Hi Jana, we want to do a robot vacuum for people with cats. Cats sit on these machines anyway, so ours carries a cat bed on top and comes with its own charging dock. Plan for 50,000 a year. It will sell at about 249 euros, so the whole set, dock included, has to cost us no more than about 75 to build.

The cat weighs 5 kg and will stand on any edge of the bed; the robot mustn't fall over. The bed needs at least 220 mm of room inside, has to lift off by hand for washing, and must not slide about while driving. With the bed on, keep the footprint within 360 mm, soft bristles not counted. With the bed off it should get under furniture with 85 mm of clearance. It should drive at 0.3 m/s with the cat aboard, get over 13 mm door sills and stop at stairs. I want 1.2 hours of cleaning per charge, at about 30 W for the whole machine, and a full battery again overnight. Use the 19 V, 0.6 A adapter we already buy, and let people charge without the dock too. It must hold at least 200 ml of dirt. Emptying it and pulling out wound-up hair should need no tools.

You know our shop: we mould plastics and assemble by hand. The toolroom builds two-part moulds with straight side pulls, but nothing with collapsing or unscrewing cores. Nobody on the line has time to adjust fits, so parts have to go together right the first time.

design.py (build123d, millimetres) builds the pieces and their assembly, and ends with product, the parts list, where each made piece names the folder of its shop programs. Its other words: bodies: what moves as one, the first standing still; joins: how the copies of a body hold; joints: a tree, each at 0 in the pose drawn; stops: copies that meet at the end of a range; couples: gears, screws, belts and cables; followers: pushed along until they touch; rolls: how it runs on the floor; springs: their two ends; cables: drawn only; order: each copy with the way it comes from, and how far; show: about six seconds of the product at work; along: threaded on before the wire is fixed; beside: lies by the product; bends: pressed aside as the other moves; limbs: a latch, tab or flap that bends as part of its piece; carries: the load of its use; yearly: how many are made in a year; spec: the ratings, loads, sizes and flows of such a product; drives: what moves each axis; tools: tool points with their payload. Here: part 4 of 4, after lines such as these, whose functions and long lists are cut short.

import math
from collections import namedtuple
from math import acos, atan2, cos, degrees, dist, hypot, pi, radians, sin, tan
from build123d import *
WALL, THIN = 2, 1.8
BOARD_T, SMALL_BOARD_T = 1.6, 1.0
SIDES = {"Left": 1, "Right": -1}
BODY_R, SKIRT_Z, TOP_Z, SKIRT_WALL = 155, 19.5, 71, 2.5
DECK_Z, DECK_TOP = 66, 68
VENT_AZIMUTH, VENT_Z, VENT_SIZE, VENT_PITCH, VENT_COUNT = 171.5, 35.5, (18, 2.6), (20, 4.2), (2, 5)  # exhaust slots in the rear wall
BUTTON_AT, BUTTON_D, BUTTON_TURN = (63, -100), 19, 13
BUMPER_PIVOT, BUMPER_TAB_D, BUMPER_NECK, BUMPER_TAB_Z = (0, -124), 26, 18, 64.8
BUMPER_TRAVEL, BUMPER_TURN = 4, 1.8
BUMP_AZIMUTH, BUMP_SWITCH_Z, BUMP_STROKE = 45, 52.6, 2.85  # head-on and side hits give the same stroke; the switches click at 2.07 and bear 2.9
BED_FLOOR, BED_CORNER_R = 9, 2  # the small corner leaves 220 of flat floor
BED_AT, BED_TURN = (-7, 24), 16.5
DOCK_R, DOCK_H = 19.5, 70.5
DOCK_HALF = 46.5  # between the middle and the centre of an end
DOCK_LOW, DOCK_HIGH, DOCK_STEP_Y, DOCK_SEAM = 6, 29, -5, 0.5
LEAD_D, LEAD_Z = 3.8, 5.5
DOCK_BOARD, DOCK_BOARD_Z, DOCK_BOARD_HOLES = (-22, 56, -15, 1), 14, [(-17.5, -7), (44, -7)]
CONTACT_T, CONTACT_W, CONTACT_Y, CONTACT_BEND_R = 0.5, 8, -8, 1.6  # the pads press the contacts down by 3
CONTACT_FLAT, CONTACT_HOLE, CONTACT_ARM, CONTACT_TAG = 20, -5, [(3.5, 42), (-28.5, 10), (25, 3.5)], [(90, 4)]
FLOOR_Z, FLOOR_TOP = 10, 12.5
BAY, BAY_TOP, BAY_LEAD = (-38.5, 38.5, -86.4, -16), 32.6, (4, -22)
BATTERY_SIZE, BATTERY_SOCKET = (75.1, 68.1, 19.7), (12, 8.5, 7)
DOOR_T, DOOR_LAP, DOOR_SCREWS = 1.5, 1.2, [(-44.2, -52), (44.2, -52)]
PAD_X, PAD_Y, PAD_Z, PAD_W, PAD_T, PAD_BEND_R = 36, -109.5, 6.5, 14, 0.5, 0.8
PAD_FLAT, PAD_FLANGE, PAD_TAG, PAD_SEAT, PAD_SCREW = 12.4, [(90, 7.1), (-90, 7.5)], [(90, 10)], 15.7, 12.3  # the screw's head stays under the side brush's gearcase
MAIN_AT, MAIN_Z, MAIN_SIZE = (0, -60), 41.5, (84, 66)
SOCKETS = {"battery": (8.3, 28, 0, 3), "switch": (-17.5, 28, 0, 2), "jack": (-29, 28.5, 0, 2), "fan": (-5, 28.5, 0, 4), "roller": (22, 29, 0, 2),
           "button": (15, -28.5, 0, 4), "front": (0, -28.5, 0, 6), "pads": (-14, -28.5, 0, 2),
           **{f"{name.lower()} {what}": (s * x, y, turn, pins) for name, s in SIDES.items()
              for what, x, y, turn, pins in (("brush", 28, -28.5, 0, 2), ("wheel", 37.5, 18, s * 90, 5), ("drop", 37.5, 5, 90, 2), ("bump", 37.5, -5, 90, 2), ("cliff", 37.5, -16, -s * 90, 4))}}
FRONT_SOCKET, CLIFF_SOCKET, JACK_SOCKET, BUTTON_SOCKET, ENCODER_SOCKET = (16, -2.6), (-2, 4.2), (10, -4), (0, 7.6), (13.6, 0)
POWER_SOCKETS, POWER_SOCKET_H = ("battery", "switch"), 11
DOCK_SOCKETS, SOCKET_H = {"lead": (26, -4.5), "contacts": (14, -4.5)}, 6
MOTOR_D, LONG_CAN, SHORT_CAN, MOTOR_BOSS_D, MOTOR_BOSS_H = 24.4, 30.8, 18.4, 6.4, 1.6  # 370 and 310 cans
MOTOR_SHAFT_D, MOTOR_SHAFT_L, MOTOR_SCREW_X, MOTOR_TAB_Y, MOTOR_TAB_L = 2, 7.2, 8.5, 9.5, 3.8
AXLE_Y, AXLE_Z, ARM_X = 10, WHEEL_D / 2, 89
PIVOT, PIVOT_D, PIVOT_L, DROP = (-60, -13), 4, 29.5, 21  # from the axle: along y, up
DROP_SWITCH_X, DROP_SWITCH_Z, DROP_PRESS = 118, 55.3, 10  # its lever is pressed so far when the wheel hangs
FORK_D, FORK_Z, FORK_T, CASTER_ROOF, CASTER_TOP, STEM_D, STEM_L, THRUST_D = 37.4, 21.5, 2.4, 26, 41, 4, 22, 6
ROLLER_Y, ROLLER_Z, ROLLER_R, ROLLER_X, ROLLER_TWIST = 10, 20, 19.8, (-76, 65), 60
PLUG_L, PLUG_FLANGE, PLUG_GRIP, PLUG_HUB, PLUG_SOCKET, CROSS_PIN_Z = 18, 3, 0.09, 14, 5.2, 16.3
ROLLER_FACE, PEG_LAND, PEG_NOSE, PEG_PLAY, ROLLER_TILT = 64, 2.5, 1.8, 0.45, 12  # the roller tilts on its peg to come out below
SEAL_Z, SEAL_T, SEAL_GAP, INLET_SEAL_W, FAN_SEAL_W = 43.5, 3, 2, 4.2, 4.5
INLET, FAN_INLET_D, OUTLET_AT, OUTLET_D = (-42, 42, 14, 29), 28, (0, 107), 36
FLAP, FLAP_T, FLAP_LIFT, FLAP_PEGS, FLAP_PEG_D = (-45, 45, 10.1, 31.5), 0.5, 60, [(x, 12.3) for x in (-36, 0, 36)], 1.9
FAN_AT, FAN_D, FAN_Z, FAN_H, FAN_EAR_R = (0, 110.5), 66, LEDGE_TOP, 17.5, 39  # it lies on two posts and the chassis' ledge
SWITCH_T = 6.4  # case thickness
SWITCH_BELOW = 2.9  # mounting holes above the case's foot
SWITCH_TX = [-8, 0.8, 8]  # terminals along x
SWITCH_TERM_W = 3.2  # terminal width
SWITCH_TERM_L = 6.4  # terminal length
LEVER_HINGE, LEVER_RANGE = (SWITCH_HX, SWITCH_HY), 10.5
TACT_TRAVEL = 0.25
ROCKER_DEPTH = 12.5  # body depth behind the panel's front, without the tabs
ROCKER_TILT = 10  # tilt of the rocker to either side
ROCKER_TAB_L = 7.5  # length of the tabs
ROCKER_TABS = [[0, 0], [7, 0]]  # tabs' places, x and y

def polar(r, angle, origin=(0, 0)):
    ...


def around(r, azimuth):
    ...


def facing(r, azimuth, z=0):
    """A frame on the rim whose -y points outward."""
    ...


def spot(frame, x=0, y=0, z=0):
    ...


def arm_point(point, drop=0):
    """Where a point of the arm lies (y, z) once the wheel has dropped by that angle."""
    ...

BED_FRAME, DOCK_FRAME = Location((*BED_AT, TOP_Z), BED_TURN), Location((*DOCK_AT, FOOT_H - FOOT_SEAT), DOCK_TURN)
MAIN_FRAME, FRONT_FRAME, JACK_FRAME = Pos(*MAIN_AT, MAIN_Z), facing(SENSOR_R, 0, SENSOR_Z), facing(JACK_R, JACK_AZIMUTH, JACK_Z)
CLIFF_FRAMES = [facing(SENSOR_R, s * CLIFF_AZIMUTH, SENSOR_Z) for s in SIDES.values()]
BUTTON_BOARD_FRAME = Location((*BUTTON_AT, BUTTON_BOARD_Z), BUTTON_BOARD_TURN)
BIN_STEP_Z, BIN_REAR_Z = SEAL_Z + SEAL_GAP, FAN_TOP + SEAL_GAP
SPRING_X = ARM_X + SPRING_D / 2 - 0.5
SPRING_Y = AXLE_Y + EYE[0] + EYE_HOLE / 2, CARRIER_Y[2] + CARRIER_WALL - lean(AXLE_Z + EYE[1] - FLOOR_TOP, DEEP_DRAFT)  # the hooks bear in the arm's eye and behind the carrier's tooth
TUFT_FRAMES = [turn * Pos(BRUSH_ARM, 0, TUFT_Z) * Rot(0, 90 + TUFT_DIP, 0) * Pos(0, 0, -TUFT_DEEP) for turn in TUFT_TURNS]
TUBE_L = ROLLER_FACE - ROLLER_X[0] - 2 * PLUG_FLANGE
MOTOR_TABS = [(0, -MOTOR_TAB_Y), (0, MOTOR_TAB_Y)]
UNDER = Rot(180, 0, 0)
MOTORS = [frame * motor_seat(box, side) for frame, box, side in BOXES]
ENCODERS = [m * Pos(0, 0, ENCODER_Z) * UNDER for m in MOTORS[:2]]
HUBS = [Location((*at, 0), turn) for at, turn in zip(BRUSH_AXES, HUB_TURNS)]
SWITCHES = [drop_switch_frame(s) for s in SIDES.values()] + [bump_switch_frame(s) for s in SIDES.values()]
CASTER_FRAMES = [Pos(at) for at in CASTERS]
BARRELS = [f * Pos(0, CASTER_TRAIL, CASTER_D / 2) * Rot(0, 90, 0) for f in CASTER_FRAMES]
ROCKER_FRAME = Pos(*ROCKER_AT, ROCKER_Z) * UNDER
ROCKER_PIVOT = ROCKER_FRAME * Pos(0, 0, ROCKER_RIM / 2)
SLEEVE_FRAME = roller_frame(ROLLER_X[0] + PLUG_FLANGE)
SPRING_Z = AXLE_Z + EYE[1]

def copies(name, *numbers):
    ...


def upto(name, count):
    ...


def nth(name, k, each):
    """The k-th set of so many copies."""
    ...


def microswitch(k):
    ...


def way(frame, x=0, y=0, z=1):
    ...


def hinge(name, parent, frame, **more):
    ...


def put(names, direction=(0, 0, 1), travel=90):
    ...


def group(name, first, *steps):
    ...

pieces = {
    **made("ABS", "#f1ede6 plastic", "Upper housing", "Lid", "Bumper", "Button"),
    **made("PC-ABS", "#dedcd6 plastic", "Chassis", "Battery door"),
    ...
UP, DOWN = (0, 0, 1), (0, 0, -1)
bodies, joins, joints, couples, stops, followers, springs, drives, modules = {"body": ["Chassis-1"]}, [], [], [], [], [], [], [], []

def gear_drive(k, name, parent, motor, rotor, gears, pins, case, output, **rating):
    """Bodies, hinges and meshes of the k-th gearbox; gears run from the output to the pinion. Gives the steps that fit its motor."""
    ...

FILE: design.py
for k, (Side, s) in enumerate(SIDES.items(), 1):
    side, out, inward = Side.lower(), (s, 0, 0), (-s, 0, 0)
    # suspension arm and drive wheel
    arm, case, cover, carrier = f"{side} arm", f"{Side} arm case-1", f"{Side} arm cover-1", f"{Side} carrier-1"
    outer, inner = nth("Bearing outer ring", k, 2), nth("Bearing inner ring", k, 2)
    gears = [f"{n}-{k}" for n in ("Axle gear", "Coarse cluster gear", "Fine cluster gear", "Pinion")]
    bodies[arm] = [case, cover, f"Wheel motor-{k}", f"Encoder board-{k}", *outer, *nth("Gear pin", k, 2), *nth("Motor screw", k, 2), *nth("Arm screw", k, 3)]
    joints.append({"name": arm, "type": "hinge", "on": "body", "moves": arm, "at": [s * ARM_X, *arm_point(PIVOT)], "axis": [-1, 0, 0], "range": [0, DROP], "lifted": True})
    motor_steps = gear_drive(k, f"{side} wheel", arm, f"Wheel motor-{k}", f"Wheel rotor-{k}", gears, nth("Gear pin", k, 2), case,
                             [f"Wheel-{k}", f"Tyre-{k}", f"Wheel screw-{k}", *inner], rated=0.2, peak=1.0, speed=530)
    bodies[f"{side} wheel rotor"].append(f"Encoder magnet-{k}")
    stops += [{"joint": arm, "at": 0, "between": [case, "Upper housing-1"]}, {"joint": arm, "at": DROP, "between": [case, carrier]}]
    springs.append({"copy": f"Arm spring-{k}", "from": [arm, [s * SPRING_X, SPRING_Y[0], SPRING_Z]], "to": ["body", [s * SPRING_X, SPRING_Y[1], SPRING_Z]]})
    joins += [[outer[0], case, "press"], [outer[1], cover, "press"], *([ring, gears[0], "press"] for ring in inner), [f"Tyre-{k}", f"Wheel-{k}", "press"], [f"Pivot pin-{k}", carrier, "press"],
              [f"Encoder board-{k}", f"Wheel motor-{k}", "solder"], [f"Encoder magnet-{k}", f"Wheel rotor-{k}", "press"]]
    modules += [
        group(f"{side} cover", cover, put([outer[1], inner[1]], inward, 30)),
        group(f"{side} wheel", f"Wheel-{k}", put(f"Tyre-{k}", out, 30)),
        group(arm, case, *motor_steps, put(f"Encoder board-{k}", inward, 20), put(f"Encoder magnet-{k}", inward, 20), put([outer[0], inner[0]], out, 30),
              put(gears[2], out, 30), put(gears[1], out, 30), put(gears[0], out, 30), put(f"@{side} cover", out, 40), put(nth("Arm screw", k, 3), inward, 60),
              put(f"@{side} wheel", out, 30), put(f"Wheel screw-{k}", out, 30)),
        group(f"{side} wheel module", carrier, put(f"@{arm}"), put(f"Pivot pin-{k}", out, 60), put(f"Arm spring-{k}", UP, 30))]
    # side brush
    case, cover, pins = f"Brush case-{k}", f"Brush cover-{k}", nth("Gear pin", k + 2, 2)
    gears = [f"Brush gear-{k}", *(f"{n}-{k + 2}" for n in ("Coarse cluster gear", "Fine cluster gear", "Pinion"))]
    motor_steps = gear_drive(k + 2, f"{side} brush", "body", f"Brush motor-{k}", f"Brush rotor-{k}", gears, pins, case,
                             [f"Brush hub-{k}", f"Brush screw-{k}", *nth("Bristle tuft", k, 2)], rated=0.03, peak=0.15, speed=1800)
    joins += [[tuft, f"Brush hub-{k}", "glue"] for tuft in nth("Bristle tuft", k, 2)]
    modules += [
        group(f"{side} brush drive", case, *motor_steps, put(gears[2], DOWN, 30), put(gears[1], DOWN, 30), put(gears[0], DOWN, 30), put(cover, DOWN, 40)),
        group(f"{side} brush", f"Brush hub-{k}", *(put(tuft, way(HUBS[k - 1] * f), 20) for tuft, f in zip(nth("Bristle tuft", k, 2), TUFT_FRAMES)))]
    # wheel-drop and bump switches
    for n, what, by in ((k, "drop", f"{Side} arm cover-1"), (k + 2, "bump", "Bumper-1")):
        name = f"{side} {what} lever"
        bodies[name] = [f"Microswitch lever-{n}"]
        joints.append(hinge(name, "body", SWITCHES[n - 1] * Pos(*LEVER_HINGE, SWITCH_T / 2) * UNDER, range=[0, LEVER_RANGE]))
        followers.append({"joint": name, "between": [f"Microswitch lever-{n}", by], "toward": -1})

# three like casters, and the three boards with a floor sensor
LEFT, RIGHT = (1, 0, 0), (-1, 0, 0)
CASTER_NAMES, SENSOR_BOARDS = ["caster", "left rear caster", "right rear caster"], ["Front sensor board-1", *upto("Cliff sensor board", 2)]
for k, (name, frame, barrel) in enumerate(zip(CASTER_NAMES, CASTER_FRAMES, BARRELS), 1):
    fork, stem, roll, axle = (f"{n}-{k}" for n in ("Caster fork", "Caster stem", "Caster wheel", "Axle pin"))
    bodies.update({f"{name} swivel": [fork, stem, axle], f"{name} roll": [roll]})
    joints += [hinge(f"{name} swivel", "body", frame * Pos(0, 0, CASTER_ROOF)), hinge(f"{name} roll", f"{name} swivel", barrel)]
    joins += [[stem, fork, "press"], [axle, fork, "press"]]
    modules.append(group(name, fork, put(roll, DOWN, 30), put(axle, LEFT, 30)))
for k, sensor_board in enumerate(SENSOR_BOARDS, 1):
    joins.append([f"Floor sensor-{k}", sensor_board, "solder"])
    modules.append(group(f"sensor {k}", sensor_board, put(f"Floor sensor-{k}", DOWN, 20)))

# main roller
gears = ["Roller gear-1", "Idler gear-1", "Coarse cluster gear-5", "Pinion-5"]
motor_steps = gear_drive(5, "roller", "body", "Roller motor-1", "Roller rotor-1", gears, upto("Short gear pin", 2), "Roller case-1",
                         ["Roller tube-1", "Roller sleeve-1", "Cross pin-1", "Axle pin-4", *upto("Roller plug", 2), *upto("Bristle row", 3)], rated=0.05, peak=0.18, speed=6000)
modules += [
    group("roller drive", "Roller case-1", *motor_steps, put(gears[2], LEFT, 30), put(gears[1], LEFT, 30), put(gears[0], LEFT, 40), put("Roller cover-1", LEFT, 30)),
    group("idle end", "Roller plug-2", put("Axle pin-4", LEFT, 30)),
    group("roller", "Roller tube-1", put("Cross pin-1", (0, 1, 0), 30), put("Roller sleeve-1", LEFT, 150),
          *({**put(row, LEFT, TUBE_L + 2), "lead": TUBE_L * 360 / ROLLER_TWIST, "at": spot(SLEEVE_FRAME)} for row in upto("Bristle row", 3)),
          put("Roller plug-1", LEFT, 30), put("@idle end", RIGHT, 30), put("Roller bearing cap-1", RIGHT, 20)),
    group("roller module", "Roller housing-1", put("@roller drive", LEFT, 50), put(upto("Roller case screw", 3), RIGHT, 170), put("Inlet seal-1", UP, 30)),
    group("button", "Button board-1", put(["Tact switch-1", "Tact plunger-1"], UP, 20), put("Button-1", UP, 20), put("Button light guide-1", UP, 20)),
    group("top", "Upper housing-1", put("@button", DOWN), put(upto("Button board screw", 2), DOWN), *(put(microswitch(n), DOWN) for n in (3, 4)), put(upto("Switch screw", 4), DOWN),
          put(upto("Catch magnet", 4), UP, 20)),
    group("guard", "Roller guard-1", put("Squeegee-1", DOWN, 20)),
    group("bin", "Bin-1", put(copies("Keeper", 9, 10), DOWN, 20), put("Inlet flap-1", UP, 30), put("Filter-1", UP, 30), put("Prefilter-1", UP, 30), put("Bin lid-1", UP, 20)),
    group("lid", "Lid-1", put(upto("Bed magnet", 4), DOWN, 20), put(nth("Keeper", 2, 4), DOWN, 20)),
    group("bed", "Bed-1", put(upto("Keeper", 4), DOWN, 20)),
    group("dock", "Dock base-1", put("Dock lead-1", way(DOCK_FRAME, 1, 0, 0), 30), {"put": ["Lead tie-1"], "in_place": "tied"},
          {"put": upto("Dock contact", 2), "path": [way(DOCK_FRAME, 0, 3, 0), [0, 0, 80]]},
          put(upto("Dock contact screw", 2)), put("Dock board-1"), put(upto("Dock board screw", 2)), put("Dock shell-1"), put(upto("Dock screw", 2), DOWN), put("Dock light guide-1"), put(upto("Dock foot", 4), DOWN, 20))]

bodies.update({
    "fan": ["Fan impeller-1"],
    "bumper": ["Bumper-1", "Bumper strip-1", *upto("Strip screw", 4)], "button": ["Button-1", "Button light guide-1", "Tact plunger-1"], "main switch": ["Main switch rocker-1"]})
joints += [
    hinge("fan", "body", Pos(*FAN_AT, FAN_Z)),
    {"name": "bumper", "type": "turn-slide", "on": "body", "moves": "bumper", "at": [*BUMPER_PIVOT, DECK_Z], "axis": [0, 1, 0], "about": [0, 0, 1], "range": {"slide": [0, BUMPER_TRAVEL], "turn": [-BUMPER_TURN, BUMPER_TURN]}},
    {"name": "button", "type": "slide", "on": "body", "moves": "button", "at": [*BUTTON_AT, TOP_Z], "axis": DOWN, "range": [0, TACT_TRAVEL], "holds_by": ["Tact plunger-1", "Tact switch-1"]},
    hinge("main switch", "body", ROCKER_PIVOT * Rot(90, 0, 0), range=[0, 2 * ROCKER_TILT], holds_by=["Main switch rocker-1", "Main switch-1"])]
drives.append({"joint": "fan", "by": ["Fan housing-1", "Fan impeller-1"], "rated": 0.008, "peak": 0.012, "speed": 90000, "brake": False})
stops += [{"joint": "bumper.slide", "at": at, "between": ["Bumper-1", "Upper housing-1"]} for at in (0, BUMPER_TRAVEL)]  # its turn ends on the deck's lobes
stops.append({"joint": "button", "at": TACT_TRAVEL, "between": ["Tact plunger-1", "Tact switch-1"]})
# Each magnet, what it is bonded in, and what carries its keeper.
CATCHES = [*((m, "Lid-1", "Bed-1") for m in upto("Bed magnet", 4)), *((m, "Upper housing-1", "Lid-1") for m in upto("Catch magnet", 4)), *((m, "Chassis-1", "Bin-1") for m in copies("Catch magnet", 5, 6))]
joins += [
    ["Bin lid-1", "Bin-1", "snap"], ["Inlet flap-1", "Bin-1", "glue"], ["Squeegee-1", "Roller guard-1", "glue"], ["Battery cushion-1", "Chassis-1", "glue"],
    *([c, "Dock base-1", "glue"] for c in upto("Dock foot", 4)),
    ["Lead tie-1", "Dock lead-1", "tie"],  # a nylon strap that its own ratchet holds tight
    *(join for k, (magnet, seat, plate) in enumerate(CATCHES, 1) for join in ([magnet, seat, "glue"], [f"Keeper-{k}", plate, "glue"], [magnet, f"Keeper-{k}", "magnet"])),
    ["Button-1", "Tact plunger-1", "press"], ["Button light guide-1", "Button-1", "glue"], ["Tact switch-1", "Button board-1", "solder"], ["Main switch-1", "Chassis-1", "snap"],
    ["Roller sleeve-1", "Roller tube-1", "press"], *([c, "Roller tube-1", "press"] for c in upto("Roller plug", 2)), *([c, "Roller sleeve-1", "glue"] for c in upto("Bristle row", 3)),
    ["Axle pin-4", "Roller plug-2", "press"], ["Roller guard-1", "Chassis-1", "snap"], ["Inlet seal-1", "Roller housing-1", "glue"], ["Fan seal-1", "Fan housing-1", "glue"],
    ["Dock light guide-1", "Dock shell-1", "glue"], ["Dock lead-1", "Dock base-1", "press"]]

order = [
    *modules, {"put": ["Chassis-1"]},
    *(put(f"@{name}", DOWN, 40) for name in CASTER_NAMES), put(upto("Caster stem", 3)), put("Battery cushion-1", DOWN, 40),
    put(["Main switch-1", "Main switch rocker-1"], DOWN, 40), put(copies("Catch magnet", 5, 6)), put(upto("Charging pad", 2)), put(upto("Pad screw", 2)),
    *(put(f"@sensor {k}") for k in (1, 2, 3)), put("Jack board-1"), put(upto("Sensor screw", 4) + upto("Jack board screw", 2)),
    put("Bumper spring-1", (0, -1, 0), 20), put("Spring screw-1", (0, -1, 0), 20),
    put("@roller module"), put(["Fan housing-1", "Fan impeller-1"]), put(upto("Fan screw", 2)), put("Fan seal-1"), put(copies("Module screw", *range(7, 11))),
    *(put(f"@{side.lower()} {module}") for module in ("brush drive", "wheel module") for side in SIDES), put(upto("Module screw", 6) + upto("Brush case screw", 6)),
    *(put(microswitch(n)) for n in (1, 2)), put("Main board-1"), put(upto("Main board screw", 4)),
    put("Bumper-1"), put("Bumper strip-1", DOWN, 40), put(upto("Strip screw", 4), DOWN, 40), put("@top"), put(upto("Housing screw", 6), DOWN),
    put("Battery-1", DOWN, 50), put("Battery door-1", DOWN, 30), put(upto("Door screw", 2), DOWN, 30),
    {"put": ["@roller"], "turn": {"at": [ROLLER_FACE - PEG_LAND / 2, ROLLER_Y, ROLLER_Z], "axis": [0, -1, 0], "angle": ROLLER_TILT}, "path": [way(Rot(0, -ROLLER_TILT, 0), -PLUG_SOCKET, 0, 0), [0, 0, -40]]},
    put("@guard", DOWN, 40),
    *(put(f"@{side.lower()} brush", DOWN, 30) for side in SIDES), put(upto("Brush screw", 2), DOWN, 30),
    put("@bin"), put("@lid", UP, 30), put("@bed", UP, 30), put("@dock", way(DOCK_FRAME, 0, 1, 0), 90)]


# ==== Wiring, all

def cable(d, colours, *corners, across=(1, 0, 0), onto=None, arm=None):
    """Cores side by side through these corners, bent at a little over three diameters; the last bend and the end may ride on an arm.
    across and onto point from the first pin to the last at either end."""
    colours, points, across = colours.split(), [Vector(c) for c in corners], Vector(across)
    ways, half = [(b - a).normalized() for a, b in zip(points, points[1:])], (len(colours) - 1) / 2
    marks = [(points[0], ways[0], across)]
    for corner, before, after in zip(points[1:], ways, ways[1:]):
        angle, axis = before.get_angle(after), before.cross(after).normalized()
        back = d * (3.1 + half * across.cross(axis).length) * tan(radians(angle) / 2)
        marks.append((corner - before * back, before, across))
        across = across.rotate(Axis((0, 0, 0), axis), angle)
        marks.append((corner + after * back, after, across))
    marks.append((points[-1], ways[-1], Vector(onto) if onto else across))
    owners = ["body"] * (len(marks) - 3) + [arm or "body"] * 3
    return [{"d": d, "finish": f"{colour} plastic", "through": [[body, [round(v, 2) for v in p + side * (k - half) * d], [round(v, 3) for v in w]] for body, (p, w, side) in zip(owners, marks)]}
            for k, colour in enumerate(colours)]


def rise(name, z, pin=0):
    """Leaves a socket of the main board upward, so far from its middle, to the height z."""
    x, y, turn, _ = SOCKETS[name]
    at = polar(pin, turn, (MAIN_AT[0] + x, MAIN_AT[1] + y))
    return (*at, MAIN_Z + BOARD_T + (POWER_SOCKET_H if name in POWER_SOCKETS else SOCKET_H)), (*at, z)


def level(z, *points):
    return [(*p[:2], z) for p in points]


def drop(z, end):
    return (*end[:2], z), end


def terminal(switch, k, before):
    """Runs straight onto a microswitch's k-th terminal."""
    return [spot(switch, SWITCH_TX[k], -SWITCH_BELOW - SWITCH_TERM_L - y, SWITCH_T / 2) for y in (before, 0)]


# Rails
#   pack    4S lithium-ion, 12 to 16.8 V, 2.1 A in work and about 4 A with a drive stalled: battery leads, 5 A fuse, main switch, main board
#   +3V3    step-down converter on the main board, 0.2 A: controller, sensors, encoders, button board. Diodes feed it from the pack or from the charge input
#   charge  19 V 0.6 A from the dock's contacts through the pads, or from the jack. A BQ24650 charges by itself, also a flat pack: 0.5 A, then 16.8 V until the current
#           falls to a tenth, and only while the pack's thermistor allows. The pack's own protection stands behind it
# Loads
#   wheel motors (1.6 A stall)    a DRV8871 bridge each, stopped when the encoder stands still; 5-core ribbon to the encoder board, with the Hall sensor's supply and output
#   brush motors (0.7 A stall), roller motor (2.8 A stall)    a resettable fuse and a low-side MOSFET with freewheel diode each; two leads. Shunts tell the controller of a jam, and it stops them.
#                                 The left brush's leads are crossed in their plug, so that both brushes sweep inward
#   fan (1.4 A)                   own driver; 4-core ribbon with pack, ground, speed command and tachometer. On carpet the controller slows it, to keep the whole machine within 31 W
#   bump and wheel-drop switches  controller inputs with pull-ups; two leads each
#   cliff sensors, front board    controller inputs; 4-core and 6-core ribbons. The controller pulses the lamps through a MOSFET, and subtracts the daylight
#   start and stop button, lamp   controller input and output; 4-core ribbon. The main switch cuts every drive.
CORE, WIRE, POWER_WIRE = 0.9, 1.1, 1.5
POLES = {"red": -1, "black": 1}
LANE_Z, POWER_LANE_Z, DROP_LANE_Z = 58, 61, 64.6
PAD_LEAD_X, PAD_LEAD_Y, PAD_LEAD_Z, PAD_LEAD_END = 33, -125, 15.5, 40  # a pad's lead drops ahead of the side brush's gearcase, runs back under it and is soldered along the tag
pad_tag_y = PAD_Y - PAD_FLAT / 2 - PAD_BEND_R - PAD_T - WIRE / 2
BUMP_LOOP = [(51, -56, -1, 1), (51, -32, -1, 1), (61, -32, 1, 1), (61, -60, 1, 1), (71, -60, -1, 1), (71, -32, -1, 1), (81, -32, 1, 1), (81, -66, 1, -1), (70, -74, 1, -1)]  # corners, and the way to the second core
sensor_plug = lambda frame, at: spot(frame, *at, SMALL_BOARD_T + SOCKET_H)
button_plug = [spot(BUTTON_BOARD_FRAME, x, BUTTON_SOCKET[1], BOARD_T + 1.5) for x in (-16, -4.5)]
battery_plug = *BAY_LEAD, FLOOR_Z + DOOR_T + BATTERY_SIZE[2] + BATTERY_SOCKET[2]
rocker_tabs = [spot(ROCKER_FRAME, *tab, -ROCKER_DEPTH - ROCKER_TAB_L) for tab in ROCKER_TABS]
cables = [
    *cable(POWER_WIRE, "red white black", *rise("battery", POWER_LANE_Z), (8, -3, POWER_LANE_Z), (8, -3, 48), *drop(48, battery_plug)),  # its loop lets the pack come out of the bay
    *cable(WIRE, "red black blue yellow", *rise("fan", LANE_Z), *level(LANE_Z, (-67.6, -5), (-67.6, 16)), *level(33, (-67.6, 44), *(polar(r, 205, FAN_AT) for r in (74.6, FAN_D / 2)))),
    *cable(WIRE, "red black", *rise("jack", LANE_Z), *level(LANE_Z, (-81.5, -14), (-81.5, 20)), *level(43, (-81.5, 40), (-81.5, 53), (-92, 58)), *drop(43, spot(JACK_FRAME, *JACK_SOCKET, BOARD_T + SOCKET_H))),
    *cable(CORE, "red brown white green blue black", *rise("front", 54.5), *drop(54.5, sensor_plug(FRONT_FRAME, FRONT_SOCKET)), onto=LEFT),
    # The leads of the button and of the bump switches lie in loops: they are plugged in with the upper housing held 130 above its seat.
    *cable(CORE, "red white blue black", *rise("button", button_plug[0][2]), *level(button_plug[0][2], (15, -42), (27, -42), (27, -76)), *button_plug)]
for pin, y, tab in zip((-2, 2), (-10, -7), rocker_tabs):
    cables += cable(POWER_WIRE, "red", *rise("switch", POWER_LANE_Z, pin), *level(LANE_Z, (tab[0], y), (tab[0], 20)), *level(41, (tab[0], 40)), *drop(41, tab))
for (colour, pin), tab in zip(POLES.items(), MOTOR_TABS):
    end = spot(MOTORS[4], *tab, -LONG_CAN - MOTOR_TAB_L)
    cables += cable(POWER_WIRE, colour, *rise("roller", 63, pin), *drop(63, (end[0] - 10 + 2 * pin, *end[1:])), end)
for k, (Side, s) in enumerate(SIDES.items()):
    side = Side.lower()
    mirrored = lambda z, *points: level(z, *((s * x, y) for x, y in points))
    plug = spot(ENCODERS[k], *ENCODER_SOCKET, SMALL_BOARD_T + SOCKET_H)
    cables += [
        *cable(CORE, "orange brown red white black", *rise(f"{side} wheel", 62), *mirrored(62, (37.5, -29)), *mirrored(plug[2] + 2, (44.3, -29)), *mirrored(plug[2], (44.3, plug[1])), plug, across=(0, s, 0), arm=f"{side} arm"),
        *cable(CORE, "red brown white black", *rise(f"{side} cliff", 54), *mirrored(54, (47, -86)), *mirrored(44, (62, -90), (105, -93)), *level(44, *(around(142, s * a) for a in (54.5, 61))),
               *drop(44, sensor_plug(CLIFF_FRAMES[k], CLIFF_SOCKET)), across=(0, -s, 0), onto=way(CLIFF_FRAMES[k], -1, 0, 0)),
        *cable(WIRE, "red" if s > 0 else "black", *rise("pads", LANE_Z, s), *([] if s > 0 else [(-20, -116, LANE_Z)]), *mirrored(LANE_Z, (PAD_LEAD_X, PAD_LEAD_Y)),
               *mirrored(PAD_LEAD_Z, (PAD_LEAD_X, PAD_LEAD_Y), (PAD_LEAD_X, pad_tag_y), (PAD_LEAD_END, pad_tag_y)))]
    for (colour, pin), n, tab in zip(POLES.items(), (0, 1), MOTOR_TABS):
        bump_z = BUMP_SWITCH_Z + SWITCH_T / 2
        eye = *spot(SWITCHES[k], SWITCH_TX[n], 2.8 + pin - SWITCH_BELOW - SWITCH_TERM_L)[:2], DROP_SWITCH_Z + (SWITCH_T + SWITCH_TERM_W) / 2
        cables += [
            *cable(WIRE, colour, *rise(f"{side} brush", 60.7, -s * pin), spot(MOTORS[k + 2], *tab, -SHORT_CAN - 2.6)),
            *cable(WIRE, "blue", *rise(f"{side} drop", DROP_LANE_Z, -pin), *mirrored(DROP_LANE_Z, (75, eye[1])), *drop(DROP_LANE_Z, eye)),
            *cable(WIRE, "yellow", *rise(f"{side} bump", bump_z, -pin), *mirrored(bump_z, *((x + u * pin * WIRE / 2, y + v * pin * WIRE / 2) for x, y, u, v in BUMP_LOOP)), *terminal(SWITCHES[k + 2], 1 - n, 6))]
in_dock = lambda *points: [spot(DOCK_FRAME, *p) for p in points]
dock_plug = lambda name, pin=0: (DOCK_SOCKETS[name][0] + pin, DOCK_SOCKETS[name][1], DOCK_BOARD_Z + BOARD_T + SOCKET_H)
tag_y = CONTACT_Y + CONTACT_HOLE + CONTACT_FLAT / 2 + CONTACT_BEND_R + CONTACT_T
cables += [
    *cable(WIRE, "red black", *in_dock(*level(LEAD_Z, (DOCK_HALF + DOCK_R - 6, 0), (56, 0), (47, 4.5)), (47, 4.5, 29), *drop(29, dock_plug("lead"))), across=way(DOCK_FRAME, 0, -1, 0)),
    *cable(WIRE, "black", *in_dock(*level(DOCK_LOW + 4.5, (PAD_X + 2.5, tag_y), (PAD_X + 2.5, 4)), (PAD_X + 2.5, 4, 33), *drop(33, dock_plug("contacts", 1)))),
    *cable(WIRE, "red", *in_dock(*drop(33, (-PAD_X, tag_y + WIRE / 2, DOCK_LOW + 4.5))[::-1], *drop(33, dock_plug("contacts", -1))))]

product = {
    "name": "Robot vacuum with cat bed",
    "yearly": 50000,
    "pieces": pieces, "bodies": bodies, "joins": joins, "joints": joints, "stops": stops, "couples": couples, "followers": followers, "springs": springs,
    "bends": [["Bumper spring-1", "Bumper-1"]],
    "drives": drives,
    "tools": [{"on": "Bed-1", "at": [*BED_AT, TOP_Z + BED_FLOOR], "payload_kg": 5}],
    "rolls": {"along": [0, -1, 0], "wheels": [["left wheel", "Tyre-1"], ["right wheel", "Tyre-2"], *([f"{name} roll", f"Caster wheel-{k}"] for k, name in enumerate(CASTER_NAMES, 1))]},
    "limbs": [{"name": "inlet flap", "of": "Inlet flap-1", "box": [[FLAP[0] - 1, INLET[2], -1], [FLAP[1] + 1, FLAP[3] + 1, FLAP_T + 1]], "at": [0, INLET[2], BIN_STEP_Z + THIN + FLAP_T], "axis": [1, 0, 0], "range": [0, FLAP_LIFT]}],
    "beside": ["Dock base-1"],  # the dock stands by itself and stays behind when the robot drives off; it is no part of the body
    "carries": [{"on": ["Bed-1"], "newtons": 50}],
    "cables": cables,
    "order": order,
    "show": [{"move": {"button": TACT_TRAVEL}, "seconds": 0.3}, {"move": {"button": 0}, "seconds": 0.3}, {"light": True, "seconds": 0.3}, {"move": {"inlet flap": FLAP_LIFT}, "seconds": 0.2},
             {"move": {"roll": 300, "left brush": 1440, "right brush": -1440, "roller": 2880, "fan": 7200}, "seconds": 3, "steady": True},
             {"move": {"bumper.slide": BUMPER_TRAVEL}, "seconds": 0.3}, {"move": {"bumper.slide": 0}, "seconds": 0.3},
             {"move": {"roll": 100, **{f"{name} swivel": 180 for name in CASTER_NAMES}, "left brush": 2160, "right brush": -2160, "roller": 4320, "fan": 10800}, "seconds": 1.8}],
    "spec": {"grams": 2400, "volts": 14.4, "watts": 30, "run_hours": 1.2,
             "flows": [{"of": "air", "in": [0, ROLLER_Y + 17, SEAL_Z - 5], "out": spot(facing(BODY_R + 1, VENT_AZIMUTH - 3, VENT_Z)), "open": {"inlet flap": FLAP_LIFT}}]},
}
